Subject: wall-hung voltage stabilizer for country houses

Hello,

We equip houses at the end of long rural lines. Their supply sags to 140 V in the evening and climbs to 250 V at night, and pumps and refrigerators die of it. We need a single-phase thyristor voltage stabilizer that hangs on the wall and holds 220 V within 3% over that range. It should give at least 10 kVA when the supply is at 220 V, 50 Hz. The houses are fused at 50 A, so we accept less output when the supply sags. Losses should stay under 300 W.

It hangs in utility rooms at up to 40 °C. Over everything that sticks out it may take 310 mm of width, 600 mm of height and 250 mm out from the wall, and weigh 35 kg. Our wall hook is fixed: an upturned steel tongue 110 mm wide, 5 mm thick and 35 mm high, with 6 mm between it and the wall. The cables are clipped to the wall and arrive from above, with 10 mm² cores and an M6 lug for earth. Fitters lean on a terminal screw with 100 N.

We need IP20, protection class I and 4 kV impulse strength. If the unit fails, the owner must be able to go back to raw mains without rewiring. Readings should show at the front and over the house's Ethernet.

We plan 1,200 a year. The works cost should stay near €600, with no more than €15,000 of tooling in all.

We assemble in our own plant, which has machining, sheet-metal work, welding and coil winding. Foundries, moulders, stampers, extruders, platers, painters, board makers and the usual electrical wholesalers are all within reach.

Regards,
Purchasing

**Design reasoning**

**What the sagging line asks for**

10 kVA at 220 V is 45 A. The house is fused at 50 A, so I size both input and output for 50 A, which gives 11 kVA at 220 V. At 140 V the input brings only 7 kVA.

The mass limit settles the transformer type. An autotransformer transforms only the difference: at 140 V that is 7 kVA × (1 − 140/220) = 2.5 kVA. An isolating transformer would have to pass 10 kVA. Core mass grows roughly with power to the 0.75, so my 12 kg core would become about 34 kg, nearly the whole 35 kg before any copper. The autotransformer stays.

To hold ±3% from 140 to 250 V, I need at least ln(250/140) / ln(1.03/0.97) = 9.7, so ten ratios, before any sag under load. One row of taps would take ten thyristor keys. Two groups, with four input keys and four output keys, give sixteen ratios from eight. The input taps lie at 160, 190, 226 and 269 turns, the output taps at 235, 246, 257 and 269. The ratios run from 0.87 to 1.68 in steps of 4.7% at most. I spend the surplus on range: 132 to 259 V.

**Fitting it into 250 mm of depth**

Transformer and power stage side by side need 197 mm for the coils and 220 mm for the heat sink, which is over 310 mm. One in front of the other, coils 123, sink 48, modules and buses 32, fan 38 and wall gap 18 come to 259 mm, over 250 mm. So I stack them: fan and power stage at the bottom, transformer in the middle, breaker and mode switch at the top, where the cables arrive.

The case is a U of 1.2 mm steel forming back, top and bottom, with a 1 mm cover round sides and front. At 1,200 a year, stamping dies for parts this size would use up the tooling money, so the sheet-metal parts are laser cut and, where they aren't flat, folded. That asks for straight bends, reliefs at the corners and pressed-in nuts. Chassis and cover are painted after welding. A welded pocket takes the wall hook, and two 18 mm rubber cones keep the case upright.

**The core and its taps**

A toroid would be compact, but stiff 10 mm² strip would have to be shuttled through its hole, with every tap made on the way. For the cost aim I choose two upright limbs of straight grain-oriented strips. The coils are wound on formers on an ordinary machine, and the core needs no shaped die.

The limbs are 44 × 70 mm. At 0.98 V a turn and 96% filling, the flux density is 0.98 / (4.44 × 50 × 0.00308 × 0.96) = 1.49 T. Each limb carries a common winding of 160 turns, the two in parallel. The coarse steps lie over one, the fine steps over the other. All taps lie two layers apart, so every tap comes out at the lower end, facing the keys.

The coarse strip is 4.5 × 2.24 mm. Its worst current is 50 × 190/235 = 40 A, or 4.0 A/mm². The fine winding has two strips of 6.3 × 1.12 mm side by side: 50 A over 14.1 mm² is 3.5 A/mm². With input at 160 and output at 235 turns, the coarse winding carries 34 A through 66 turns. Its common winding balances that with 34 × 66/160 = 14 A, or 4.0 A/mm² in 3.5 mm².

The copper ends 6.5 mm short of the former at each end. Former and play add 2.5 mm, so there are 9 mm to the limb. Outer wrap and paper margins close the windings in, because they stand behind the rear slots.

**Changing step without shorting a winding**

Each key is a bought dual module, 1,200 V and 110 A, with its thyristors in anti-parallel. If a new key fires while the old one still conducts, it shorts part of the winding. The driver board therefore has a detector across every key, and the next one fires only when its whole group has stopped conducting. If a key fails short, the controller drops the gates and fires the breaker's shunt trip.

A bought I-0-II changeover switch answers the raw-mains demand: position II parts both buses and feeds the load from the breaker's supply clamp. Fed from behind the breaker, the load would stay dead whenever the breaker itself failed. The 10 mm² bypass lead shares a twin ferrule with the line, in a clamp for 25 mm², and crosses to the switch above the other leads. In bypass the house's 50 A fuse protects the load, and the breaker no longer switches it off, so a label beside it says that only the mode switch's 0 does. Breaker and switch share one bracket, so that their copper links are clamped on the bench; the closed top covers those screws later.

**Getting the heat out**

Two keys conduct at a time. At about 0.9 V each they lose 90 W. The sink is a sawn 6063 extrusion with twelve 40 mm fins, 220 mm long: 12 × 2 × 40 × 220 mm = 0.21 m². At an assumed 25 W/m²K it runs 17 K above its air.

A 120 mm fan draws from the wall gap. Round the opening's 430 mm edge, 18 mm gives 7,700 mm², close to the fan's own annulus of 8,200 mm². The stand round the modules turns most of the air up past the coils, through a 4 mm duct in each, and out of 42 rear slots with 11,900 mm² open. With 260 W of loss and half the fan's free 185 m³/h, the air warms by about 9 K.

**The fitter's end**

A bought dead-front terminal block takes up to 16 mm². It sits on a shelf hung from two posts, with gussets leaning on the back. 100 N on the screw farthest out, 42 mm from the back, over a height of 45 mm, pulls the posts with 93 N together. Sliding the top lid 20 mm away from the wall bares the field screws. Earth goes on an M6 stud on top.

**Order of assembly**

Ledges and hanger are welded to the chassis, which is then painted. The terminal shelf and block go in, then the pre-wired switchgear. The coils go on the limbs, the upper yoke is laced in, the corners are bolted, the leads soldered and the whole dipped in varnish. The transformer is lifted in against its ledges and screwed to the back. The power stage, built on its stand, is lowered onto its studs. Tap leads, fan and control plate follow, then cover, lid and bypass label.

**Check against the brief**

- Output, 10 kVA: sized for 11 kVA; to be tested.
- 220 V ±3% from 140 to 250 V: to be tested. I estimate ±2.7%. Neither controller has firmware yet, so nothing regulates until it is written.
- Losses under 300 W: to be tested; estimated at 240 W, and about 260 W with hot coils.
- Size: met. 278 mm of 310 over the screw heads, 223 mm of 250 from the wall, 536 mm of 600 with the mode handle in mid-throw.
- Mass, 35 kg: estimated at 27.5 kg. Adding up the pieces and wires gives about 31 kg, so the margin is smaller than the estimate suggests; to be weighed.
- 40 °C: to be tested. A coil rise near 68 K would give about 108 °C, under the 130 °C of the polyester wrap and the G10 cheeks. The fan may draw back warm air from the rear slots, so its intake is to be measured too.
- Hook: met. The pocket is 117 × 12 mm inside for the 110 × 5 mm tongue, 29.5 mm deep for its 35 mm, and puts a 2 mm wall into the 6 mm gap.
- Cables and earth lug: met. Ways for 16 mm² take the 10 mm² cores, and an M6 stud the lug. 100 N on a terminal screw: to be tested.
- IP20: missed. Slots are 6.5 mm at most and the switchgear's copper links are coated, but the window of the folded tab in the back, 17 × 25 mm, lets the 12.5 mm ball in. It needs a cover plate. The cable entry, 100 mm wide and at least 25 mm high, lets the ball in too, on either side of the 55 mm comb that takes the cores. It needs an insert that closes it round the cables. After that, ball and finger are to be tried on the whole case.
- Class I and 4 kV: bonding and insulation are laid out for them; to be tested.
- Return to raw mains: met for any fault outside the bypass path itself. That path runs from the line terminal over the breaker's supply clamp, the bypass lead and the mode switch to the load terminal, and through none of the breaker's contacts. A fault in the mode switch is not covered; that would take a second switch outside the unit, and the buyer must say whether it is wanted.
- Readings: missed so far. Display and network board are there, but the firmware is not written. Both controllers must get theirs, and it must be tested on a running unit, regulation and trips included.
- Cost and tooling: not costed. Quotes and shop hours have to be added up against €600 and €15,000 before release. Folded sheet, straight core strips, eight keys instead of ten and bought switchgear serve them.

Some weak spots stay open. With the breaker off, the bypass lead and one terminal of the mode switch stay live, and in position II the load link and its lead too, so the house fuse has to be out before the cover comes off. The bypass label says that as well. I have yet to ask the buyer whether fuse and label are enough; if not, an isolator must go in ahead of the breaker. With a lost neutral the control supply could reach 433 V between phases × 24/230 × √2 = 64 V, and a lightly loaded transformer adds perhaps a fifth, which makes 77 V. A 60 V regulator could fail there, and with it the controller that has to trip the breaker. Regulator and input capacitors are therefore 100 V types, and I pick a regulator that needs no more headroom than a 60 V one. The firmware must trip the breaker above 280 V. At 132 V the supply transformer runs at about 95% of its rating, and the 12 V regulator has almost no headroom. Its lowest input, ripple included, must be worked out, and a regulator with less drop chosen if that is too low. The fan's screws are at the back, so the unit comes off the wall to change it. To tighten the pole screws, the switchgear has to come down. Whether the fitters can work that way is also a question for the buyer.

**Controllers without a program**

The model below has no firmware for either controller. No unit may go to a house until it is written and tested.

design.py (build123d, millimetres) builds the pieces and their assembly, and ends with product, the parts list, where each made piece names the folder of its shop programs. Its other words: bodies: what moves as one, the first standing still; joins: how the copies of a body hold; joints: a tree, each at 0 in the pose drawn; holds_by: the pair that keeps a setting, or hand, or load; stops: copies that meet at the end of a range; order: each copy with the way it comes from, and how far; show: about six seconds of the product at work; stands: false if it is held, hung or bolted down; mounted: what a wall, door or bench holds; yearly: how many are made in a year; spec: the ratings, loads, sizes and flows of such a product; drives: what moves each axis; tools: tool points with their payload; harnesses: wires and cables with their ends, holds and runs, cut to length. Part 1 of 4:

FILE: design.py
"""Wall-hung single-phase thyristor voltage stabilizer, 11 kVA, 50 A, 16 steps.

The back of the case lies on y = 0 and the faceted front looks toward +y.
"""

import math
from itertools import accumulate, pairwise

from build123d import *


# ---------------------------------------------------------------- chassis
WIDTH, TOP, DEPTH = 270, 515, 205
SHEET = 1.2  # chassis, lid, stand and plate; every sheet is bent at a radius of its thickness
BOTTOM = 2  # underside of the chassis, with play for paint and bends above the cover's lower flange
FLOOR, CEILING = BOTTOM + SHEET, TOP - SHEET
SIDE_FLANGE, LIP, LIP_PLAY, LIP_STUD_Z = 32, 18, 0.6, 504  # LIP_PLAY: to the cover, whose sides can't spread at the front
LIP_X = WIDTH / 2 - LIP_PLAY  # its outer face
SIDE_SCREW_Y, SIDE_SCREW_Z, SIDE_SCREW_PITCH = 21, 52.5, 138
SLOT_W, SLOT_L, SLOT_PITCH, SLOT_COUNT, SLOT_ROW_PITCH = 6.5, 45, 10.25, 21, 59.5
SLOT_Z = 307.25
NOTCH_W, NOTCH_Z, NOTCH_R = 100, 490, 5  # cable entry
COMB_W, COMB_Z, TOOTH_W, TOOTH_H, TOOTH_PITCH, TEETH = 55, 480, 7.5, 2.7, 12.5, 4
HATCH_DEPTH = 62  # opening under the terminal lid
EAR_X, EAR_Z = 37.5, 485.5  # two standoffs, pressed in before painting
FAN_Z, FAN_OPENING, FAN_OPENING_CORNER = 126, 119.5, 20.5
FAN_WAY, FAN_WAY_Y = 124, 14  # notch in one side flange, under the cover, by which the fan comes out
CORNER_X, CORNER_LEAD = WIDTH / 2 - SHEET, 10  # rear corners of top and bottom: they clear the cover's bends, and taper to lead it on
TAB_X, TAB_Z, TAB_W, TAB_WINDOW_W, TAB_WINDOW_H, TAB_STUD_Y = -88.7, 66.5, 12, 17, 27, 18  # TAB_Z: its upper face
TAB_SLOT = 6  # through the tab's bend
SPARE_X, SPARE_Z, SPARE_D = 96, (48.5, 181.5), 4.5
SPACER_X, SPACER_Z, SPACER_D, SPACER_TIP, SPACER_H, SPACER_SEAT = 115.5, 18, 24, 16, 18, 5
HANGER_W, HANGER_H, HANGER_DEPTH, HANGER_Z, HANGER_T = 121, 31.5, 14, 408, 2
EARTH_X, EARTH_Y, EARTH_PROUD, EARTH_L = -100, 30, 17, 35
SLIT, SLIT_WEB = 0.9, 1.5

# ---------------------------------------------------------------- cover and lid
COVER_T, COVER_REAR, COVER_FLANGE, COVER_HOLE, MITRE_GAP = 1, 12, 15.5, 5, 0.2
FRONT_FLAT, FACET = 100, 15  # width of the middle face, and the angle of the two beside it
COVER_X, COVER_TOP = WIDTH / 2 + COVER_T, TOP + COVER_T
TOP_SCREWS = [(-125.5, 96), (125.5, 96), (0, 196.5)]
VENT_L, VENT_W, VENT_PITCH, VENT_COUNT, VENT_Z = 39, 6, (45.5, 9.5), (5, 7), 54
RECESS_W, RECESS_H, RECESS_Z, RECESS_Y = 206, 105, 449, 182
SEAL_X, SEAL_Z, SEAL_RIM, SEAL_RIM_T, SEAL_BORE = -113.5, 507.5, 9.5, 0.5, 6.2  # a front screw in a cup that takes the seal
SEAL_D, SEAL_HOLE, SEAL_SUNK, SEAL_FLOOR, SEAL_TAB = 7.6, 8, 3.2, 0.8, (14, 12)
COVER_EARTH_X, COVER_EARTH_Z, WELD_COLLAR = -50, 409, 1
TIE_PAD, TIE_BRIDGE, TIE_TUNNEL, TRAY_TIE_AT = (19, 19, 1.5), (8, 8, 4.5), (4, 1.6), (-28, 407.5)  # mount of the display lead
LID_W, LID_DEPTH, LID_R, LID_NOTCH_W, LID_NOTCH = 130, 72, 5, 98, 12
LID_SCREW_X, LID_SCREW_Y, LID_TRAVEL = 56.5, 45.5, 20
BYPASS_LABEL, BYPASS_LABEL_AT = (50, 20, 0.3), (72, 164)  # on the top, in front of the breaker

# ---------------------------------------------------------------- display
OVERLAY_W, OVERLAY_H, OVERLAY_R, OVERLAY_T, OVERLAY_Z = 70, 61, 3, 0.5, 451
DIGITS_W, DIGITS_H, DIGITS_Z, DIGIT_PITCH = 41, 16.5, 462.5, 10
KEY_PITCH, KEY_Z, KEY_SIDE, KEY_TRAVEL = 16.5, 436.5, 7.5, 0.3
OVERLAY_WINDOW, KEY_HOLE = (DIGITS_W + 4, DIGITS_H + 4, 2), KEY_SIDE + 0.8
KEY_X = [(k - 1.5) * KEY_PITCH for k in range(4)]
DISPLAY_BOARD, DISPLAY_HOLES, DISPLAY_BOARD_Z = (72, 56), (62, 46), 448
LINER, LINER_NOTCH, LINER_T, LINER_R, LINER_Z = (200, 82), (76, 60), 0.5, 3, 458

# ---------------------------------------------------------------- breaker and mode switch
DEVICE_X, DEVICE_Y, WINDOW_W, WINDOW_L, KNOCKOUT_W = 73, 128.5, 37, 46, 18.5
POLE, DEVICE_L, NOSE_L, SHOULDER = 17.7, 80, 45, 44  # modular devices to DIN 43880
BREAKER_NOSE, SWITCH_NOSE = 60, 63
RAIL_Z, RAIL_L, RAIL_H, RAIL_X, RAIL_SLOT_PITCH = 457, 54, 7.5, 84, 25  # RAIL_Z: its face
BRACKET_T, BRACKET_W, BRACKET_WEB_X, BRACKET_TIE_Z = 2, 35, 53, 462
BRACKET_LEG_X, BRACKET_LEG_TOP, BRACKET_FORK = LIP_X - SHEET - BRACKET_T / 2, 511, 10
BRACKET_SCREW_X, BRACKET_SCREW_PITCH = 46, 19
THROW, PIVOT_SUNK = 35, 3.5  # the handles lean this far each way
DRUM_W, DRUM_PLAY, HUMP, AXLE_D, SEAM = 11.2, 0.2, 1, 3, 0.3  # HUMP: of the case, over the drums
BREAKER_PIVOT_Y, BREAKER_DRUM, BREAKER_LEVER, BREAKER_GRIP = -9, 7.5, 15, 4.5
TOGGLE_W, TOGGLE_FLARE, FLAG_SIDE, FLAG_AT, BREAKER_SEAM_Y = 17.2, 2.8, 3.2, (-1.5, 11.5), 3.5
SWITCH_PIVOT_Y, SWITCH_DRUM, SWITCH_LEVER, SWITCH_GRIP, DRUM_FLUTE_PITCH = 0, 9.5, 19, 7, 2
SWITCH_BAR, SWITCH_CROWN = (30, 7.4), (15, 9)  # at the bar's ends, and over its middle
MOUTH_W, MOUTH_H, MOUTH_DEPTH, MOUTH_Z, LOW_MOUTH_Z, CLAMP_Y = 9, 7, 13, 26, 8, 33
LINK_T, LINK_W, LINK_PIN, LINK_IN = 2.5, 7, 5, 11.5  # comb pins
LINK_Z = RAIL_Z + MOUTH_Z
LOAD_LINK_W, LOAD_PIN, LOAD_LINK_REACH, LOAD_PAD_Y, LOAD_PAD_Z = 12, 8, 5.5, 156, 432

# ---------------------------------------------------------------- terminal block
BLOCK, BLOCK_R, BLOCK_HOLES, BLOCK_FOOT, BLOCK_WELL, BLOCK_GROOVE = (96, 38, 33), 3, 82, 6, 9, 1.5  # a catalogue block
TERMINAL_PITCH, TERMINAL_W, TERMINAL_L, TERMINAL_H, TERMINAL_BORE, WIRE_WAY = 15, 10, 28, 17, 7, 8
TERMINAL_FLOOR, TERMINAL_AXIS, JUMPER = 4, 10.5, (TERMINAL_PITCH + TERMINAL_W, 7, 3)  # from the block's underside
TERMINAL_SCREW, TERMINAL_SCREW_L, TERMINAL_SCREW_PITCH, DRIVER_SLOT, DRIVER_WAY = 6, 12, 15, (1, 2), 7
TERMINAL_Y, SEAT_Z = 35.5, 478.5  # the open lid bares the rear row of screws
TERMINAL_Z = SEAT_Z + TERMINAL_AXIS
SEAT_W, SEAT_REACH, SEAT_EAR_W, SEAT_EAR_TOP, GUSSET_H, GUSSET_TIP = 104, 54, 16, NOTCH_Z - 0.5, 40, 8  # terminal bracket
WIRE_X = [(k - 1.5) * TERMINAL_PITCH for k in range(4)]  # load, two neutrals and line; the earth goes on the stud
LINE_X, LOAD_X = WIRE_X[-1], WIRE_X[0]

# ---------------------------------------------------------------- autotransformer
MOUNT_X, YOKE_PITCH, CORE_Z = 114.25, 158, 308
LIMB, STACK, LIMB_X, CORE_Y, CORE_STRIP, PACKET = 44, 70, 50, 68, 0.3, 2.5  # eight strips make a packet
CORE_REAR, CORE_FRONT, CORE_WINDOW = CORE_Y - STACK / 2, CORE_Y + STACK / 2, YOKE_PITCH - LIMB
YOKE_Z = (CORE_Z - YOKE_PITCH / 2, CORE_Z + YOKE_PITCH / 2)
CLAMP_T, CLAMP_H, CLAMP_L, CLAMP_R, STRAP_T, STRAP_WEB_X = 4, 36, 210, 3, 3, 94
STRAP_L, MOUNT_HOLE = WIDTH - 6, 8  # the side flanges guide the straps' feet, and the holes take up what is left
LEDGE_T, LEDGE_W, LEDGE_LEG, LEDGE_Z = 2, 24, 20, YOKE_Z[0] - CLAMP_H / 2
SLEEVE_D, SLEEVE_BORE, SLEEVE_HOLE, SLEEVE_L = 8, 6.2, 8.3, STACK + CLAMP_T / 2  # a sleeve ends halfway through the clamp
BOLT_INSULATOR = (6.4, 14, 2)  # under each head, or bolts, case and stand would close a turn round half a yoke
TIE_EAR, TIE_EAR_Z, TIE_EAR_PITCH, LIFTING_EYE = (18, 36), 27, 78, 10  # on straps and clamps, from the middle of the yoke
CHEEK_T, CHEEK_RIM, CHEEK_VENT, COIL_PLAY, WEDGE_W = 3, 4.5, (56, 5), 1, 30  # COIL_PLAY: round the limb, and under the upper yoke
COIL_H, COIL_Z = CORE_WINDOW - 2 * CHEEK_T - COIL_PLAY, CORE_Z - COIL_PLAY / 2
END_MARGIN = 6.5  # of former, barrier and wrap beyond the copper
WINDING_H = COIL_H - 2 * END_MARGIN
FORMER, COMMON, DUCT, BARRIER, SERIES, WRAP = pairwise((0, 1.5, 9.5, 13.5, 14, 25, 25.6))  # builds, from the former's bore
STICK_W, STICK_T, STICK_R, STICK_INSET = 6, DUCT[1] - DUCT[0], 0.5, 4  # STICK_INSET: from the limb's corners
# Turns in each layer. From one tap to the next the strip runs up one layer and down another, so that every tap lies at the lower end.
COMMON_LAYERS, COARSE_LAYERS, FINE_LAYERS = (32,) * 5, (15, 15, 18, 18), (5, 4, 6, 5, 6, 5, 6, 6)
COMMON_STRIP, COARSE_STRIP, FINE_STRIP, FINE_STRANDS = (2.65, 1.32), (4.5, 2.24), (6.3, 1.12), 2
COARSE_TAPS = list(accumulate(COARSE_LAYERS, initial=sum(COMMON_LAYERS)))[::2]  # turns from neutral: 160, 190, 226
FINE_TAPS = list(accumulate(FINE_LAYERS, initial=COARSE_TAPS[-1]))[::2]  # 226, 235, 246, 257, 269
# Sixteen ratios from 0.87 to 1.68, at most 4.7% apart: 220 V within 2.7% from 132 to 259 V, up to full load.
INPUT_TAPS, OUTPUT_TAPS = [COARSE_TAPS[k] for k in (1, 0, 2)] + FINE_TAPS[-1:], FINE_TAPS[:0:-1]  # by keys, in the order of the tails, so that no leads cross
TAIL, TAIL_LAP, LAP_ASIDE, TAIL_INSET = 20, 10, 1.6, 1.6  # LAP_ASIDE: a thin lead from its tail; TAIL_INSET: of start and finish, from the faces of their winding
TAIL_PLAY = 0.8  # all round a tail, where it passes the margin
COARSE_TAIL_X, FINE_TAIL_X = (-11, 10, -33), (27, -12, -1, 10, 21)  # for each tap in turn, from the middle of its limb
JOINT_BORES, JOINT_WALL, JOINT_L = {"Thin sleeve": 6, "Tap sleeve": 8, "Twin sleeve": 14}, 0.5, 20  # over the tails' joints
COIL_PROBE, COIL_PROBES = (18, 7, 3.5), [(40, 310), (-40, 298)]  # the coarse coil is the hotter at low mains, the fine one at high
TURN_VOLTS = 0.98  # at the highest output and full load: 1.49 T

# ---------------------------------------------------------------- power stage
STAND_Y = CORE_FRONT + CLAMP_T  # the sink's face and the stand's back
STAND_FACE = STAND_Y + SHEET
STAND_W, STAND_TOP, STAND_FOOT, STAND_EAR_X, STAND_WINDOW = 258, 208, 24, 82, (194, 104, FAN_Z + 3)
STAND_STUD_X, STAND_STUD_Y, STAND_TIE_Z, STAY_W, STAY_LEG = 119, 118, (75, 198), 14, 28
STAND_VENT, STAND_VENT_AT, STAND_TOP_TIE_X = (80, 36), (52, 41), 30  # lets the fan's air past the driver board to the front vents
CLEAT, CLEAT_T, CLEAT_Z, CLEAT_POST_X, CLEAT_POST_L, CLEAT_TIE_PITCH = (190, 14), 3, 195, 48, 25, 10
STAND_SLOT = 7.5  # in ears, foot and stay, for the scatter of the bends and of the core's stack
SINK_L, SINK_H, SINK_BASE, FIN_H, FIN_PITCH, FIN_COUNT, FIN_ROOT, FIN_TIP = 220, 114, 8, 40, 10, 12, 2.8, 1.8
FIN_ROOT_R, FIN_TIP_R, SINK_SCREW_X, SINK_SCREW_DZ, PROBE_DZ, PROBE_L = 1, 0.7, 103, 30, 50, 16
MODULE_L, MODULE_W, MODULE_H, MODULE_HOLES, MODULE_EAR, MODULE_PITCH = 93, 20, 30, 80, 5, 24  # TO-240AA
MODULE_TERMINALS, MODULE_GATE, GATE_PITCH = (25, 5, -15), -29, 4.6
MODULE_X = [(3.5 - k) * MODULE_PITCH for k in range(8)]  # four input keys, then four output keys
LINKED_X, LEAD_X = MODULE_X[3:5], MODULE_X[:3] + MODULE_X[4:]  # the two middle keys share the last tap and its lead
BUS_T, BUS_GAP, BUS_RIM, FEED_X, TAP_LINK_W = 2, 10, 7, 115, 12
BLADE_W, BLADE_T, BLADE_H, BLADE_X = 6.3, 0.8, 12, 7.5  # quick-connect tab to IEC 61210
RING_Z, RING_D, RING_L, RING_BORE, RING_AXIS, RING_HOLES = 180, 27, 14, 11, 16, 26  # current transformers and choke
CHOKE_Z = RING_Z + 36

# ---------------------------------------------------------------- boards
BOARD_T, BOARD_R, BOARD_HOLE, STANDOFF = 1.6, 2, 3.2, 10
DRIVER_BOARD, DRIVER_HOLES, DRIVER_AT = (216, 68), (103, 54), (0, 41)
CHANNEL_INNER, CHANNEL_PITCH, GATE_SOCKET_Z = 18, 22, 68.5
CHANNEL_X = sorted((s * (CHANNEL_INNER + k * CHANNEL_PITCH) for s in (-1, 1) for k in range(4)), reverse=True)
RIBBON_X = -MODULE_PITCH  # between two rows of power screws
NETWORK_BOARD, NETWORK_HOLES, NETWORK_AT = (60, 56), (50, 36), (-45, 32)
JACK_W, JACK_H = 17.5, 15  # way to the RJ45 socket
JACK_PEG, JACK_PEG_PITCH, JACK_PEG_Z = 3.25, 11.43, 14.5
POST_X, POST_L, POST_FLATS, POST_THREAD, PLATE_W, PLATE_H = 97, 40, 7, 8, 218, 174
POST_SLOT = (7, 5)  # for the scatter between the two core clamps
PLATE_Y, FEED_TIE_Z, TOP_TIE_X, DISPLAY_TIE_Z = STAND_Y + POST_L, (278, 373), 63.5, YOKE_Z[1]
PLATE_FACE = PLATE_Y + SHEET
BRIDGE_W, BRIDGE_T, BRIDGE_Z, BRIDGE_SCREW_Z, BRIDGE_TIE_Z = 12, 3, (90, 221), (205, 215), (98, 180)
PLATE_BOARD, PLATE_HOLES, PLATE_BOARD_X, PLATE_BOARD_Z = (86, 110), (76, 100), 48, 281  # control and filter board
CONTROL_AT, FILTER_AT = (-PLATE_BOARD_X, PLATE_BOARD_Z), (PLATE_BOARD_X, PLATE_BOARD_Z)
SENSE_SOCKET_X, SENSE_SOCKET_Z = 10.5, 289  # on both boards
OUTER_SOCKET_X, LOWER_SOCKET_Z, UPPER_SOCKET_Z, NETWORK_SOCKET_X, DISPLAY_SOCKET_Z = -86, 233, 330, -70, 425
CONTROL_SOCKETS = {"J1": (-22, UPPER_SOCKET_Z), "J8": (-TOP_TIE_X, UPPER_SOCKET_Z), "J2": (-SENSE_SOCKET_X, SENSE_SOCKET_Z),
                   **{ref: (x, LOWER_SOCKET_Z) for ref, x in (("J7", RIBBON_X - 1), ("J4", -42), ("J11", -54))},
                   **{ref: (OUTER_SOCKET_X, z) for ref, z in (("J9", 244), ("J10", 258), ("J3", 271), ("J5", 286))}}
SUPPLY_AT, SUPPLY_HOLES, SUPPLY_CORE, SUPPLY_COIL = (0, 366), 72, (61, 32, 51), (39, 52, 29)
# Nets of the leads between the boards, from pin 1.
RIBBON_NETS = ["+12V", "IN_A", "IN_B", "IN_FIRE", "IN_OFF", "OUT_A", "OUT_B", "OUT_FIRE", "OUT_OFF", "GND"]
SENSE_NETS = ["+12V", "TRIP", "IN_SENSE", "MID", "MID", "OUT_SENSE"]
DISPLAY_NETS = ["+5V", "DIN", "LATCH", "CLK", "KEYS", "GND"]
NETWORK_NETS = ["+5V", "TO_NET", "FROM_NET", "GND"]

# ---------------------------------------------------------------- fan and guard
FAN_S, FAN_T, FAN_P, FAN_HOLE, FAN_FL, FAN_BORE = 120, 38, 105, 4.3, 5, 115.6
FAN_HUB, FAN_BLADES, FAN_ARMS, FAN_ARM, FAN_WIRE = 54, 5, 4, 4.5, 1.6
GUARD_WIRE, GUARD_RINGS, GUARD_INNER, GUARD_PITCH, GUARD_RISE, GUARD_EYE = 1.6, 8, 8, 6.9, 3.5, 3.9

# ---------------------------------------------------------------- standard parts, by thread
PITCH = {3: 0.5, 4: 0.7, 5: 0.8, 6: 1}
CLEAR = {3: 3.4, 4: 4.5, 5: 5.5, 6: 6.6}
PAN_HEAD = {3: (5.6, 2.4), 4: (8, 3.1), 4.8: (9.1, 3.9), 5: (9.5, 3.7), 6: (12, 4.6)}
HEXAGON = {4: (7, 3.2, 2.8), 5: (8, 4.7, 3.5), 6: (10, 5.2, 4)}  # across flats, nut, head
WASHER = {4: (4.3, 9, 0.8), 6: (6.4, 12, 1.6)}  # ISO 7089
CONICAL = {5: (5.3, 11, 1.2), 6: (6.4, 14, 1.5)}  # DIN 6796, drawn flat as tightened
SERRATED = {4: (4.3, 8, 0.5, 14), 6: (6.4, 11, 0.7, 16)}  # DIN 6798 A, drawn flat as tightened
LUG_T, BOND_LUG_T = 1.1, 1
RING_LUG = {"5-10": (5.3, 10, LUG_T, 4.5, 8, 16), "4-6": (4.3, 8, BOND_LUG_T, 3.6, 6, 14), "6-6": (6.5, 11, BOND_LUG_T, 3.6, 6, 16)}  # DIN 46234: hole, ring, sheet, bore, barrel, reach
TIE_SLOT, TIE_INSET = (9, 3), 5.5  # for a cable tie, and its middle from the edge
CLINCH = {3: (4.2, 6.3, 1.5), 4: (5.4, 7.9, 2), 6: (8.7, 11, 4)}  # shank, body, height

ON_BASE = (Align.CENTER, Align.CENTER, Align.MIN)
UNDER = (Align.CENTER, Align.CENTER, Align.MAX)
ON_EDGE = (Align.CENTER, Align.MIN)

# The way in which a piece's own z axis points in the product.
REAR, FRONT = Rot(90, 0, 0), Rot(0, 0, 180) * Rot(90, 0, 0)
LEFT, RIGHT, DOWN = Rot(0, -90, 0), Rot(0, 90, 0), Rot(180, 0, 0)


def tan(degrees):
    return math.tan(math.radians(degrees))


def grid(pitch, count=(2, 2), at=(0, 0)):
    return [(at[0] + (i - (count[0] - 1) / 2) * pitch[0], at[1] + (j - (count[1] - 1) / 2) * pitch[1]) for i in range(count[0]) for j in range(count[1])]


def gate_nets(key):
    """Gate and cathode of the thyristor that conducts toward the tap, then cathode and gate of the other."""
    return [f"{pin}_{key}" for pin in ("G1", "K1", "K2", "G2")]


def front_y(x, inset=0):
    """Where the faceted front lies at x, on a face that is inset from the cover's outside."""
    return min(DEPTH - inset, DEPTH - inset / math.cos(math.radians(FACET)) - (abs(x) - FRONT_FLAT / 2) * tan(FACET))


def on_facet(x, z):
    """A place on the facet at -x, with its y outward."""
    return Pos(x, front_y(x), z) * Rot(0, 0, FACET)


SEAL_BEND = on_facet(SEAL_X, 0) * Pos(0, -SEAL_SUNK - 2 * SHEET)
SIDE_SCREWS = [SIDE_SCREW_Z + k * SIDE_SCREW_PITCH for k in range(4)]
LID_SCREWS = [(s * LID_SCREW_X, LID_SCREW_Y) for s in (-1, 1)]
BRACKET_SCREWS = grid((2 * BRACKET_SCREW_X, BRACKET_SCREW_PITCH), at=(0, DEVICE_Y))
FAN_SCREWS = grid((FAN_P, FAN_P), at=(0, FAN_Z))
MOUNT_SCREWS = grid((2 * MOUNT_X, YOKE_PITCH), at=(0, CORE_Z))
TIE_BOLTS = grid((2 * LIMB_X, YOKE_PITCH), at=(0, CORE_Z))
POSTS = grid((2 * POST_X, YOKE_PITCH), at=(0, CORE_Z))
SPACERS = [(s * SPACER_X, SPACER_Z) for s in (-1, 1)]
EARS = [(s * EAR_X, EAR_Z) for s in (-1, 1)]
SEAT_SCREWS = grid((BLOCK_HOLES, 0), (2, 1), (0, TERMINAL_Y))
TERMINAL_SCREWS = grid((TERMINAL_PITCH, TERMINAL_SCREW_PITCH), (len(WIRE_X), 2))
STAND_STUDS = [(s * STAND_STUD_X, STAND_STUD_Y) for s in (-1, 1)]
STAND_EARS = [(s * STAND_EAR_X, YOKE_Z[0]) for s in (-1, 1)]
SINK_SCREWS = grid((2 * SINK_SCREW_X, 2 * SINK_SCREW_DZ), at=(0, FAN_Z))
MODULE_SCREWS = grid((MODULE_PITCH, MODULE_HOLES), (len(MODULE_X), 2), (0, FAN_Z))
RINGS = [(-FEED_X, RING_Z), (FEED_X, RING_Z), (FEED_X, CHOKE_Z)]
RING_SCREWS = [screw for at in RINGS for screw in grid((0, RING_HOLES), (1, 2), at)]
CLEAT_POSTS = [(s * CLEAT_POST_X, CLEAT_Z) for s in (-1, 1)]
DRIVER_SCREWS = grid(DRIVER_HOLES, (3, 2), DRIVER_AT)
NETWORK_SCREWS = grid(NETWORK_HOLES, at=NETWORK_AT)
PLATE_STANDOFFS = grid(PLATE_HOLES, at=CONTROL_AT) + grid(PLATE_HOLES, at=FILTER_AT)
SUPPLY_SCREWS = grid((SUPPLY_HOLES, 0), (2, 1), SUPPLY_AT)
BRIDGE_SCREWS = [(RIBBON_X, z) for z in BRIDGE_SCREW_Z]
BOND_SCREWS = [(x, YOKE_Z[1]) for x, _ in STAND_EARS]
JACK_PEGS = grid((JACK_PEG_PITCH, 0), (2, 1), (0, JACK_PEG_Z - NETWORK_AT[1]))
DISPLAY_SCREWS = grid(DISPLAY_HOLES, at=(0, DISPLAY_BOARD_Z))
NETWORK_Y = STAND_FACE - STANDOFF  # underside of each board
DISPLAY_Y = RECESS_Y - STANDOFF - BOARD_T
WINDOW_X = DEVICE_X + POLE + 0.3 - WINDOW_W / 2
LIP_Y = (SIDE_FLANGE + 3, 177)


# ================================================================ sheet metal features
def flange(edge, shape, t):
    """A right-angle bend and the flat shape beyond it, whose base lies on its own y = 0.

    edge lies on the inside face where the parent's flat ends: x along the bend, y out over the edge, z the way it folds."""
    base = shape.edges().sort_by(Axis.Y)[0]
    with BuildPart() as bent:
        with BuildSketch(Plane.XZ):
            with Locations((base.center().X, -t / 2)):
                Rectangle(base.length, t)
        revolve(axis=Axis((0, 0, t), (1, 0, 0)), revolution_arc=90)
        extrude(Plane((0, 2 * t, t), (1, 0, 0), (0, -1, 0)) * shape, amount=t, dir=(0, -1, 0))
    return edge * bent.part


def folded(points, t):
    """The section of a sheet whose middle runs through the points."""
    with BuildSketch() as section:
        with BuildLine() as middle:
            FilletPolyline(*points, radius=1.5 * t)
        trace(middle.edges(), line_width=t)
    return section.sketch


def leg(length, height, holes=(), corner=2):
    """The flat of a plain flange, with rounded free corners and holes (along, up, diameter)."""
    with BuildSketch() as flat:
        Rectangle(length, height, align=ON_EDGE)
        if corner:
            fillet(flat.vertices().group_by(Axis.Y)[-1], corner)
        for x, y, d in holes:
            with Locations((x, y)):
                Circle(d / 2, mode=Mode.SUBTRACT)
    return flat.sketch


def knockout(width, length):
    """The slit round a blank that hangs on a web in the middle of each side."""
    with BuildSketch() as cut:
        Rectangle(width, length)
        Rectangle(width - 2 * SLIT, length - 2 * SLIT, mode=Mode.SUBTRACT)
        Rectangle(width, SLIT_WEB, mode=Mode.SUBTRACT)
        Rectangle(SLIT_WEB, length, mode=Mode.SUBTRACT)
    return cut.sketch


# ================================================================ case
def chassis_back():
    """The flat of the back, in x and z."""
    with BuildSketch() as back:
        with Locations((0, BOTTOM + 2 * SHEET)):
            Rectangle(WIDTH - 4 * SHEET, TOP - BOTTOM - 4 * SHEET, align=ON_EDGE)
        with Locations((0, NOTCH_Z)):
            RectangleRounded(NOTCH_W, 2 * (TOP - NOTCH_Z), NOTCH_R, align=ON_EDGE, mode=Mode.SUBTRACT)
        with Locations((0, COMB_Z)):
            Rectangle(COMB_W, TOP - COMB_Z, align=ON_EDGE, mode=Mode.SUBTRACT)
        tooth = (TOOTH_W**2 / 4 + TOOTH_H**2) / (2 * TOOTH_H)
        with Locations(*grid((TOOTH_PITCH, 0), (TEETH, 1), (0, COMB_Z + TOOTH_H - tooth))):
            Circle(tooth)  # they keep the field wires apart
        with Locations(*grid((SLOT_PITCH, SLOT_ROW_PITCH), (SLOT_COUNT, 2), (0, SLOT_Z))):
            SlotOverall(SLOT_L, SLOT_W, rotation=90, mode=Mode.SUBTRACT)
        with BuildSketch(mode=Mode.SUBTRACT) as opening:
            with Locations((0, FAN_Z)):
                Rectangle(FAN_OPENING, FAN_OPENING)
            chamfer(opening.vertices(), FAN_OPENING_CORNER)
        with Locations((TAB_X, TAB_Z - 2 * SHEET - 1)):
            Rectangle(TAB_WINDOW_W, TAB_WINDOW_H + 1, align=ON_EDGE, mode=Mode.SUBTRACT)
            Rectangle(TAB_W, 1, align=ON_EDGE)  # root of the tab, between its reliefs
        for places, d in ((FAN_SCREWS, 5.5), (MOUNT_SCREWS, MOUNT_HOLE), (SPACERS, CLINCH[4][0]), (EARS, CLINCH[3][0]), ([(SPARE_X, z) for z in SPARE_Z], SPARE_D)):
            with Locations(*places):
                Circle(d / 2, mode=Mode.SUBTRACT)
    return back.sketch


def chassis_end(top):
    """The flat of the top or the bottom, in x and y."""
    inner, inset = LIP_X - 2 * SHEET, 2 * COVER_T + 0.2
    half = [(CORNER_X, 2 * SHEET), (CORNER_X, SIDE_FLANGE - CORNER_LEAD), (inner - 1, SIDE_FLANGE), (inner - 1, LIP_Y[0]), (inner, LIP_Y[0]), (inner, front_y(inner, inset)), (FRONT_FLAT / 2 - 0.5, DEPTH - inset)]
    with BuildSketch() as end:
        Polygon(*half, *[(-x, y) for x, y in reversed(half)], align=None)
        if top:
            RectangleRounded(NOTCH_W, 2 * HATCH_DEPTH, 3, mode=Mode.SUBTRACT)
            with Locations((-WINDOW_X, DEVICE_Y), (WINDOW_X, DEVICE_Y)):
                Rectangle(WINDOW_W, WINDOW_L, mode=Mode.SUBTRACT)
            with Locations((WINDOW_X + (WINDOW_W + KNOCKOUT_W - 2) / 2, DEVICE_Y)):
                add(knockout(KNOCKOUT_W + 2, WINDOW_L), mode=Mode.SUBTRACT)  # for a third pole
            with Locations(SEAL_BEND * Pos(0, -1)):
                Rectangle(SEAL_TAB[0] + 3, LIP, align=ON_EDGE, mode=Mode.SUBTRACT)
                Rectangle(SEAL_TAB[0], 1, align=ON_EDGE)  # root of the seal screw's tab, between its reliefs
            for places, d in ((TOP_SCREWS + LID_SCREWS, CLINCH[4][0]), (BRACKET_SCREWS, CLEAR[4]), ([(EARTH_X, EARTH_Y)], CLEAR[6])):
                with Locations(*places):
                    Circle(d / 2, mode=Mode.SUBTRACT)
        else:
            with Locations(*STAND_STUDS):
                Circle(2, mode=Mode.SUBTRACT)
            with Locations((NETWORK_AT[0], NETWORK_Y - BOARD_T + 0.7 - JACK_H / 2)):
                Rectangle(JACK_W, JACK_H, mode=Mode.SUBTRACT)
    return end.sketch


def chassis_side(fan_way=False):
    middle = (TOP + BOTTOM) / 2
    with BuildSketch() as side:
        add(leg(TOP - BOTTOM - 4 * SHEET - 2, SIDE_FLANGE - 2 * SHEET, [(z - middle, SIDE_SCREW_Y - 2 * SHEET, CLINCH[4][0]) for z in SIDE_SCREWS]))
        if fan_way:
            with Locations((SIDE_SCREW_Z + SIDE_SCREW_PITCH / 2 - middle, FAN_WAY_Y - 2 * SHEET)):
                RectangleRounded(FAN_WAY, SIDE_FLANGE, 2, align=ON_EDGE, mode=Mode.SUBTRACT)
    return side.sketch


def chassis_tab():
    return leg(TAB_W, TAB_WINDOW_H - 4, [(0, TAB_STUD_Y - 2 * SHEET, 4)])


def seal_tab():
    return leg(*SEAL_TAB, [(0, TOP - 2 * SHEET - SEAL_Z, CLINCH[3][0])])


def chassis_lip(way=0):
    """The upper lips carry a stud; way is 1 if the flat's x runs to the front, and -1 if to the rear."""
    stud = (way * (DEVICE_Y - sum(LIP_Y) / 2), TOP - 2 * SHEET - LIP_STUD_Z, 4)
    return leg(LIP_Y[1] - LIP_Y[0], LIP - 2 * SHEET, [stud] if way else [])


def make_chassis():
    t, inner, middle = SHEET, WIDTH / 2 - 2 * SHEET, (TOP + BOTTOM) / 2
    with BuildPart() as chassis:
        extrude(Plane.XZ * chassis_back(), amount=t, dir=(0, 1, 0))
        extrude(Plane.XY.offset(BOTTOM) * chassis_end(False), amount=t, dir=(0, 0, 1))
        extrude(Plane.XY.offset(CEILING) * chassis_end(True), amount=t, dir=(0, 0, 1))
        for z, way in ((BOTTOM + 2 * t, 1), (TOP - 2 * t, -1)):  # the two main bends
            with BuildSketch(Plane.XY.offset(z)):
                Rectangle(2 * inner - 2, t, align=ON_EDGE)
                if way < 0:
                    Rectangle(NOTCH_W, 4 * t, mode=Mode.SUBTRACT)
            revolve(axis=Axis((0, 2 * t, z), (way, 0, 0)), revolution_arc=90)
        notched, plain = (flange(Plane((inner, t, middle), (0, 0, 1), (0, 1, 0)), chassis_side(fan_way), t) for fan_way in (True, False))
        add([notched, plain.mirror(Plane.YZ)])
        add(flange(Pos(0, 0, CEILING) * SEAL_BEND * Rot(0, 180, 0), seal_tab(), t))
        for s in (-1, 1):
            add(flange(Plane((s * (LIP_X - 2 * t), sum(LIP_Y) / 2, FLOOR), (0, -s, 0), (0, 0, 1)), chassis_lip(), t))
            add(flange(Plane((s * (LIP_X - 2 * t), sum(LIP_Y) / 2, CEILING), (0, s, 0), (0, 0, -1)), chassis_lip(s), t))
        add(flange(Plane((TAB_X, t, TAB_Z - 2 * t), (-1, 0, 0), (0, 1, 0)), chassis_tab(), t))
        with Locations((TAB_X, t, TAB_Z - t)):
            Box(TAB_SLOT, 2 * t, 2 * t, mode=Mode.SUBTRACT)
    return chassis.part


HANGER_FLAT = (HANGER_W - 4 * HANGER_T, HANGER_H - 2 * HANGER_T)


def hanger_walls():
    """The flats of the roof and of one side; the side runs on past its bend and closes the corner."""
    t, high, end = HANGER_T, HANGER_DEPTH - 2 * HANGER_T, HANGER_FLAT[1] - 0.3
    with BuildSketch() as side:
        Polygon((0, 0), (end, 0), (end, t), (HANGER_H, t), (HANGER_H, high), (0, high), align=None)
    return leg(HANGER_FLAT[0] - 0.6, high, corner=0), side.sketch  # a relief stays open where the bends meet


def make_hanger():
    """A pocket, open downward, that drops over the hook of the wall rail."""
    t, (roof, wall) = HANGER_T, hanger_walls()
    with BuildPart() as hanger:
        with BuildSketch():
            Rectangle(*HANGER_FLAT, align=ON_EDGE)
        extrude(amount=t)
        add(flange(Plane((0, HANGER_FLAT[1], t)), roof, t))
        side = flange(Plane((-HANGER_FLAT[0] / 2, 0, t), (0, 1, 0), (0, 0, 1)), wall, t)
        add([side, side.mirror(Plane.YZ)])
    return hanger.part


def cover_faces():
    """The cover's five flats, from +x round the front: where each starts on the outside, its way, its length and the bends at its ends."""
    shoulder = front_y(COVER_X)
    corners = [Vector(x, y) for x, y in ((COVER_X, COVER_REAR), (COVER_X, shoulder), (FRONT_FLAT / 2, DEPTH), (-FRONT_FLAT / 2, DEPTH), (-COVER_X, shoulder), (-COVER_X, COVER_REAR))]
    bends = (0, 90 - FACET, FACET, FACET, 90 - FACET, 0)
    faces = []
    for a, b, first, last in zip(corners, corners[1:], bends, bends[1:]):
        way, before, after = (b - a).normalized(), 2 * COVER_T * tan(first / 2), 2 * COVER_T * tan(last / 2)
        faces.append((a + way * before, way, (b - a).length - before - after, first, last))
    return faces


def cover_flange(length, first, last):
    """The flat of one mitred flange; its free end at the back is rounded."""
    h = COVER_FLANGE - 2 * COVER_T
    x0, x1 = MITRE_GAP * bool(first), length - MITRE_GAP * bool(last)
    with BuildSketch() as flat:
        Polygon((x0, 0), (x1, 0), (x1 - h * tan(last / 2), h), (x0 + h * tan(first / 2), h), align=None)
        if not (first and last):
            fillet(flat.vertices().group_by(Axis.Y)[-1].sort_by(Axis.X)[-1 if first else 0], 5)
    return flat.sketch


def cover_openings():
    """Vents, recess and the seal's hole, measured round the outside from the middle of the front, and up."""
    reach, seal = (FRONT_FLAT / 2 + (x - FRONT_FLAT / 2) / math.cos(math.radians(FACET)) for x in (RECESS_W / 2, -SEAL_X))
    with BuildSketch() as cut:
        with Locations(*grid(VENT_PITCH, VENT_COUNT, (0, VENT_Z))):
            SlotOverall(VENT_L, VENT_W)
        with Locations((-seal, SEAL_Z)):
            Circle(SEAL_HOLE / 2)
        with Locations((0, RECESS_Z)):
            Rectangle(2 * reach, RECESS_H)
        with Locations((-FRONT_FLAT / 2, RECESS_Z)):
            Rectangle(2 * MITRE_GAP, COVER_TOP - 2 * COVER_T - RECESS_Z, align=ON_EDGE)  # the strip over the recess is parted at one fold and welded to the tray
    return cut.sketch


def make_cover():
    t, faces, openings = COVER_T, cover_faces(), cover_openings()
    x, knee = COVER_X - t / 2, FRONT_FLAT / 2 - t / 2 * tan(FACET / 2)
    half = [(x, COVER_REAR), (x, front_y(x, t / 2)), (knee, DEPTH - t / 2)]
    with BuildPart() as cover:
        extrude(Pos(0, 0, 2 * t) * folded(half + [(-x, y) for x, y in reversed(half)], t), amount=COVER_TOP - 4 * t, dir=(0, 0, 1))
        for start, way, length, first, last in faces:
            inward = Vector(-way.Y, way.X)
            add(flange(Plane(start + inward * t + (0, 0, 2 * t), way, inward), cover_flange(length, first, last), t))
            add(flange(Plane(start + inward * t + way * length + (0, 0, COVER_TOP - 2 * t), -way, inward), cover_flange(length, last, first), t))
        for s in (-1, 0, 1):  # each face is cut square to itself
            along = Vector(1, 0).rotate(Axis.Z, -s * FACET)
            with BuildSketch(Plane(Vector(s * FRONT_FLAT / 2, DEPTH) - along * (s * FRONT_FLAT / 2), along, (along.Y, -along.X, 0))):
                add(openings)
                with Locations((s * FRONT_FLAT, 0)):
                    Rectangle(FRONT_FLAT + 2, COVER_TOP, align=ON_EDGE, mode=Mode.INTERSECT)
            extrude(amount=3 * t, both=True, mode=Mode.SUBTRACT)
        with Locations(*[(0, SIDE_SCREW_Y, z) for z in SIDE_SCREWS]):
            Cylinder(COVER_HOLE / 2, 2 * COVER_X, rotation=(0, 90, 0), mode=Mode.SUBTRACT)
        with Locations(*[(x, y, COVER_TOP) for x, y in TOP_SCREWS]):
            Hole(COVER_HOLE / 2, 2 * t)
    return cover.part


def recess_floor():
    """The floor of the recess about its middle, as seen from the front."""
    with BuildSketch() as floor:
        Rectangle(RECESS_W - 2 * COVER_T, RECESS_H - 2 * COVER_T)
        with Locations((0, -RECESS_Z)):
            with Locations((0, DIGITS_Z)):
                Rectangle(DIGITS_W + 1, DIGITS_H + 1, mode=Mode.SUBTRACT)
            with Locations(*[(x, KEY_Z) for x in KEY_X]):
                Rectangle(KEY_HOLE, KEY_HOLE, mode=Mode.SUBTRACT)
            with Locations(*DISPLAY_SCREWS):
                Circle(CLINCH[3][0] / 2, mode=Mode.SUBTRACT)
    return floor.sketch


def recess_walls():
    """The flats of the long and the short walls, whose edges meet the inside of the cover."""
    t, x, knee = COVER_T, RECESS_W / 2 - COVER_T - 0.3, FRONT_FLAT / 2 - COVER_T * tan(FACET / 2)
    half = [(x, 0), (x, front_y(x, t) - RECESS_Y - t), (knee, DEPTH - RECESS_Y - 2 * t)]
    with BuildSketch() as long:
        Polygon(*half, *[(-x, y) for x, y in reversed(half)], align=None)
    return long.sketch, leg(RECESS_H - 2 * t - 0.6, front_y(RECESS_W / 2 + t, t) - RECESS_Y - t, corner=0)


def make_recess_tray():
    t, (long, short) = COVER_T, recess_walls()
    with BuildPart() as tray:
        extrude(recess_floor(), amount=t, dir=(0, 0, -1))
        for s in (-1, 1):
            add(flange(Plane((0, s * (RECESS_H / 2 - t), 0), (s, 0, 0), (0, 0, 1)), long, t))
            add(flange(Plane((s * (RECESS_W / 2 - t), 0, 0), (0, -s, 0), (0, 0, 1)), short, t))
    return tray.part


LINER_HALF = [(LINER_NOTCH[0] / 2, LINER_NOTCH[1] - LINER[1] / 2), (LINER_NOTCH[0] / 2, -LINER[1] / 2), *grid(LINER)[2:]]
LINER_OUTLINE = LINER_HALF + [(-x, y) for x, y in reversed(LINER_HALF)]


def make_recess_liner():
    """Insulates the back of the tray from the live links; the notch clears the display."""
    with BuildPart() as liner:
        with BuildSketch() as film:
            Polygon(*LINER_OUTLINE, align=None)
            fillet(film.vertices(), LINER_R)
        extrude(amount=LINER_T)
    return liner.part


def make_terminal_lid():
    with BuildPart() as lid:
        with BuildSketch() as plate:
            RectangleRounded(LID_W, LID_DEPTH, LID_R, align=ON_EDGE)
            RectangleRounded(LID_NOTCH_W, 2 * LID_NOTCH, LID_R, mode=Mode.SUBTRACT)
            fillet(plate.vertices().group_by(Axis.Y)[0].sort_by(Axis.X)[1:3], 3)
            with Locations(*[(x, y - LID_TRAVEL / 2) for x, y in LID_SCREWS]):
                SlotOverall(LID_TRAVEL + 4, CLEAR[4], rotation=90, mode=Mode.SUBTRACT)
        extrude(amount=SHEET)
    return lid.part

def make_bypass_label():
    """Printed: in position II the breaker does not switch the load off, only 0 on the mode switch does; take the house fuse out before the cover comes off."""
    with BuildPart() as label:
        with BuildSketch():
            RectangleRounded(*BYPASS_LABEL[:2], 2)
        extrude(amount=BYPASS_LABEL[2])
    return label.part


def make_wall_spacer():
    with BuildPart() as spacer:
        Cone(SPACER_D / 2, SPACER_TIP / 2, SPACER_H, align=ON_BASE)
        fillet(spacer.edges().group_by(Axis.Z)[-1], 1.2)
        with Locations((0, 0, SPACER_H)):
            CounterBoreHole(4.3 / 2, 9 / 2, SPACER_H - SPACER_SEAT)
    return spacer.part


def make_seal_cup():
    """Sunk in the cover, on whose outside its rim lies at z = 0."""
    with BuildPart() as cup:
        Cylinder(SEAL_RIM / 2, SEAL_RIM_T, align=ON_BASE)
        Cylinder(SEAL_D / 2, SEAL_SUNK, align=UNDER)
        with Locations((0, 0, SEAL_RIM_T)):
            CounterBoreHole(CLEAR[3] / 2, SEAL_BORE / 2, SEAL_RIM_T + SEAL_SUNK - SEAL_FLOOR)
    return cup.part


def make_tie_mount():
    with BuildPart() as mount:
        with BuildSketch():
            RectangleRounded(*TIE_PAD[:2], 2)
        extrude(amount=TIE_PAD[2])
        Box(*TIE_BRIDGE, align=ON_BASE)
        with Locations((0, 0, TIE_PAD[2])):
            for turn in (0, 90):
                Box(TIE_PAD[0], *TIE_TUNNEL, rotation=(0, 0, turn), align=ON_BASE, mode=Mode.SUBTRACT)
    return mount.part


# ================================================================ display
def make_overlay():
    with BuildPart() as overlay:
        with BuildSketch():
            RectangleRounded(OVERLAY_W, OVERLAY_H, OVERLAY_R)
            with Locations((0, DIGITS_Z - OVERLAY_Z)):
                RectangleRounded(*OVERLAY_WINDOW, mode=Mode.SUBTRACT)
            with Locations(*[(x, KEY_Z - OVERLAY_Z) for x in KEY_X]):
                Rectangle(KEY_HOLE, KEY_HOLE, mode=Mode.SUBTRACT)
        extrude(amount=OVERLAY_T)
    return overlay.part


def make_led_display():
    """Four slanted seven-segment digits."""
    high, w, h = STANDOFF - 0.5, 5.6, 5.6
    with BuildPart() as display:
        Box(DIGITS_W, DIGITS_H, high, align=ON_BASE)
        with BuildSketch(Plane.XY.offset(high)):
            with GridLocations(DIGIT_PITCH, 0, 4, 1):
                with Locations(*[(k * h * tan(8), k * h) for k in (-1, 0, 1)]):
                    SlotOverall(w - 1.2, 1.2)
                with Locations(*[(x + y * tan(8), y) for x, y in grid((w, h))]):
                    SlotOverall(h - 0.8, 1.2, rotation=82)
        extrude(amount=-0.4, mode=Mode.SUBTRACT)
    return display.part


def make_key_switch():
    with BuildPart() as body:
        Box(6, 6, 3.6, align=ON_BASE)
        with Locations((0, 0, 1.5 - KEY_TRAVEL)):
            Cylinder(2.4, 1.3 + KEY_TRAVEL, align=ON_BASE, mode=Mode.SUBTRACT)
            Box(3.1, 3.1, 4, align=ON_BASE, mode=Mode.SUBTRACT)
    return body.part


def make_key():
    """Plunger and square cap of a tactile switch."""
    with BuildPart() as key:
        with Locations((0, 0, 1.5)):
            Cylinder(2.35, 1.3, align=ON_BASE)
            Box(3, 3, 5, align=ON_BASE)
        with Locations((0, 0, 6)):
            Box(KEY_SIDE, KEY_SIDE, STANDOFF - 3.5, align=ON_BASE)
        fillet(key.edges().group_by(Axis.Z)[-1], 0.6)
    return key.part


def bare_board(size, holes, count=(2, 2)):
    with BuildPart() as board:
        with BuildSketch():
            RectangleRounded(*size, BOARD_R)
            with GridLocations(*holes, *count):
                Circle(BOARD_HOLE / 2, mode=Mode.SUBTRACT)
        extrude(amount=BOARD_T)
    return board.part


def make_display_board():
    return bare_board(DISPLAY_BOARD, DISPLAY_HOLES)


def make_control_board():
    return bare_board(PLATE_BOARD, PLATE_HOLES)


def make_driver_board():
    return bare_board(DRIVER_BOARD, DRIVER_HOLES, (3, 2))


def make_filter_board():
    return bare_board(PLATE_BOARD, PLATE_HOLES)


def make_network_board():
    with BuildPart() as board:
        add(bare_board(NETWORK_BOARD, NETWORK_HOLES))
        with Locations(*JACK_PEGS):
            Hole(JACK_PEG / 2)
    return board.part


# ================================================================ breaker and mode switch
# The terminals of each device, as (x, 1 at the front or -1 at the rear, height). Both of the shunt trip's lie at the rear
BREAKER_MOUTHS = [(POLE / 2, 1, MOUTH_Z), (POLE / 2, -1, MOUTH_Z), (-POLE / 2, -1, MOUTH_Z), (-POLE / 2, -1, LOW_MOUTH_Z)]
SWITCH_MOUTHS = [(s * POLE / 2, end, z) for s in (-1, 1) for end, z in ((1, MOUTH_Z), (-1, MOUTH_Z), (-1, LOW_MOUTH_Z))]


def pole_screws(mouths):
    return [(x, end * CLAMP_Y) for x, end, z in mouths if z == MOUTH_Z]


def modular_case(nose, pivot_y, drum, grip, mouths):
    """A device two modules wide, with its origin on the face of a 35 mm rail (EN 60715) that runs along x."""
    poles, pivot = grid((POLE, 0), (2, 1)), (pivot_y, nose - PIVOT_SUNK)
    with BuildPart() as case:
        with BuildSketch(Plane.YZ) as side:
            with Locations((0, -5)):
                RectangleRounded(DEVICE_L, SHOULDER + 5, 1.5, align=ON_EDGE)
            RectangleRounded(NOSE_L, nose, 0.6, align=ON_EDGE)
            with Locations(pivot):
                Circle(drum + HUMP)
            Rectangle(32, 5, align=(Align.CENTER, Align.MAX), mode=Mode.SUBTRACT)
            Rectangle(35.2, 1.2, align=(Align.CENTER, Align.MAX), mode=Mode.SUBTRACT)
        extrude(amount=POLE, both=True)
        with BuildSketch(*[Plane.YZ.offset(x) for x, _ in poles]):  # the ends of each slot stop the handle
            with Locations(pivot):
                Circle(drum + DRUM_PLAY)
                for lean in (-THROW, -THROW / 2, 0, THROW / 2, THROW):
                    Rectangle(grip, 2 * drum, rotation=lean, align=ON_EDGE)
        extrude(amount=DRUM_W / 2 + DRUM_PLAY, both=True, mode=Mode.SUBTRACT)
        with Locations((0, *pivot)):
            Cylinder(AXLE_D / 2 + 0.05, 2 * POLE - 2, rotation=(0, 90, 0), mode=Mode.SUBTRACT)
        with Locations(*[(x, end * DEVICE_L / 2, z) for x, end, z in mouths]):
            Box(MOUTH_W, 2 * MOUTH_DEPTH, MOUTH_H, align=ON_BASE, mode=Mode.SUBTRACT)
        with Locations(*[(x, y, SHOULDER) for x, y in pole_screws(mouths)]):
            CounterBoreHole(2, 4.3, SHOULDER - MOUTH_Z - LINK_T - 9, depth=SHOULDER - MOUTH_Z - 1)
    return case.part


def modular_levers(drum, lever, grip):
    """Two drums on one axle, with their levers upright, about the pivot."""
    with BuildPart() as handle:
        with BuildSketch(Plane.YZ.offset(-POLE / 2), Plane.YZ.offset(POLE / 2)):
            Circle(drum)
            Rectangle(grip, lever - 1, align=ON_EDGE)
        extrude(amount=DRUM_W / 2, both=True)
        Cylinder(AXLE_D / 2, 2 * POLE - 2.4, rotation=(0, 90, 0))
    return handle.part


def make_breaker():
    with BuildPart() as breaker:
        add(modular_case(BREAKER_NOSE, BREAKER_PIVOT_Y, BREAKER_DRUM, BREAKER_GRIP, BREAKER_MOUTHS))
        with Locations((0, 0, BREAKER_NOSE)):
            with GridLocations(POLE / 2, 0, 3, 1):
                Box(SEAM, NOSE_L, 2 * SEAM, mode=Mode.SUBTRACT)  # between the four half shells
            with Locations((0, BREAKER_SEAM_Y)):
                Box(2 * POLE, SEAM, 2 * SEAM, mode=Mode.SUBTRACT)
            with Locations(*grid((POLE, 0), (2, 1), FLAG_AT)):
                Box(FLAG_SIDE, FLAG_SIDE, FLAG_SIDE / 2, mode=Mode.SUBTRACT)  # windows of the contact flags
    return breaker.part


def make_breaker_handle():
    """Two flared toggles, pinned together."""
    foot = BREAKER_DRUM + HUMP + DRUM_PLAY
    with BuildPart() as handle:
        with BuildSketch(Plane.XZ) as toggles:
            with Locations(*grid((POLE, 0), (2, 1), (0, foot))):
                Rectangle(TOGGLE_W, BREAKER_LEVER - foot, align=ON_EDGE)
            chamfer(toggles.vertices().group_by(Axis.Y)[0], TOGGLE_FLARE)
        extrude(amount=BREAKER_GRIP / 2, both=True)
        fillet(handle.edges().group_by(Axis.Z)[-1], 0.8)
        add(modular_levers(BREAKER_DRUM, BREAKER_LEVER, BREAKER_GRIP))
        with Locations((0, 0, (foot + TOGGLE_FLARE + BREAKER_LEVER) / 2)):
            Cylinder(AXLE_D / 2, POLE, rotation=(0, 90, 0))
    return handle.part


def make_mode_switch():
    crown = SWITCH_DRUM + HUMP
    with BuildPart() as switch:
        add(modular_case(SWITCH_NOSE, SWITCH_PIVOT_Y, SWITCH_DRUM, SWITCH_GRIP, SWITCH_MOUTHS))
        with BuildSketch(Plane.YZ):  # between the two modules
            with Locations((SWITCH_PIVOT_Y, SWITCH_NOSE)):
                Rectangle(2 * crown, crown, align=ON_EDGE)
                with Locations((0, -PIVOT_SUNK)):
                    Circle(crown - SEAM, mode=Mode.SUBTRACT)
        extrude(amount=SEAM / 2, both=True, mode=Mode.SUBTRACT)
        with BuildSketch(Plane.YZ):  # across the humps, at positions I and II
            with Locations((SWITCH_PIVOT_Y, SWITCH_NOSE - PIVOT_SUNK)):
                with PolarLocations(crown, 2, 90 - THROW, 2 * THROW, endpoint=True):
                    Rectangle(2 * SEAM, 2 * SEAM)
        extrude(amount=POLE, both=True, mode=Mode.SUBTRACT)
    return switch.part


def make_mode_handle():
    """One bar over both levers, crowned in the middle."""
    foot = SWITCH_DRUM + HUMP + DRUM_PLAY
    with BuildPart() as handle:
        with BuildSketch(Plane.XY.offset(foot)):
            Polygon(*sorted(grid(SWITCH_BAR) + grid(SWITCH_CROWN), key=lambda p: math.atan2(p[1], p[0])), align=None)
        extrude(amount=SWITCH_LEVER - foot)
        fillet(handle.edges().group_by(Axis.Z)[-1], 0.8)
        add(modular_levers(SWITCH_DRUM, SWITCH_LEVER, SWITCH_GRIP))
        with BuildSketch(*[Plane.YZ.offset(s * POLE / 2 + k * DRUM_FLUTE_PITCH) for s in (-1, 1) for k in (-1, 0, 1)]):  # fine flutes round the drums
            Circle(foot)
            Circle(SWITCH_DRUM - SEAM, mode=Mode.SUBTRACT)
            Rectangle(SWITCH_GRIP + 2, 2 * SWITCH_LEVER, mode=Mode.SUBTRACT)
        extrude(amount=SEAM / 2, both=True, mode=Mode.SUBTRACT)
    return handle.part


def make_din_rail():
    """EN 60715, 35 x 7.5, with its face on z = 0."""
    with BuildPart() as rail:
        with BuildSketch(Plane.YZ) as hat:
            half = [(17.5, 0), (12.5, 0), (12.5, 1 - RAIL_H), (0, 1 - RAIL_H), (0, -RAIL_H), (13.5, -RAIL_H), (13.5, -1), (17.5, -1)]
            Polygon(*half, align=None)
            mirror(about=Plane.YZ)
        extrude(amount=RAIL_L / 2, both=True)
        with BuildSketch():
            with GridLocations(RAIL_SLOT_PITCH, 0, 2, 1):
                SlotOverall(15, 5.3)
        extrude(amount=-RAIL_H, mode=Mode.SUBTRACT)
    return rail.part


BRACKET_SEAT = RAIL_Z - RAIL_H - CEILING - BRACKET_T / 2
BRACKET_HALF = [(BRACKET_WEB_X, -BRACKET_T / 2), (BRACKET_WEB_X, BRACKET_SEAT), (BRACKET_LEG_X, BRACKET_SEAT), (BRACKET_LEG_X, BRACKET_LEG_TOP - CEILING)]
BRACKET_LINE = [(-x, z) for x, z in reversed(BRACKET_HALF)] + BRACKET_HALF
BRACKET_TOP_HOLES = [(x, y - DEVICE_Y) for x, y in BRACKET_SCREWS]
BRACKET_SEAT_HOLES = [at for s in (1, -1) for at in grid((RAIL_SLOT_PITCH, 0), (2, 1), (s * RAIL_X, 0))]
BRACKET_TIE = (TIE_INSET - BRACKET_W / 2, BRACKET_TIE_Z - CEILING)
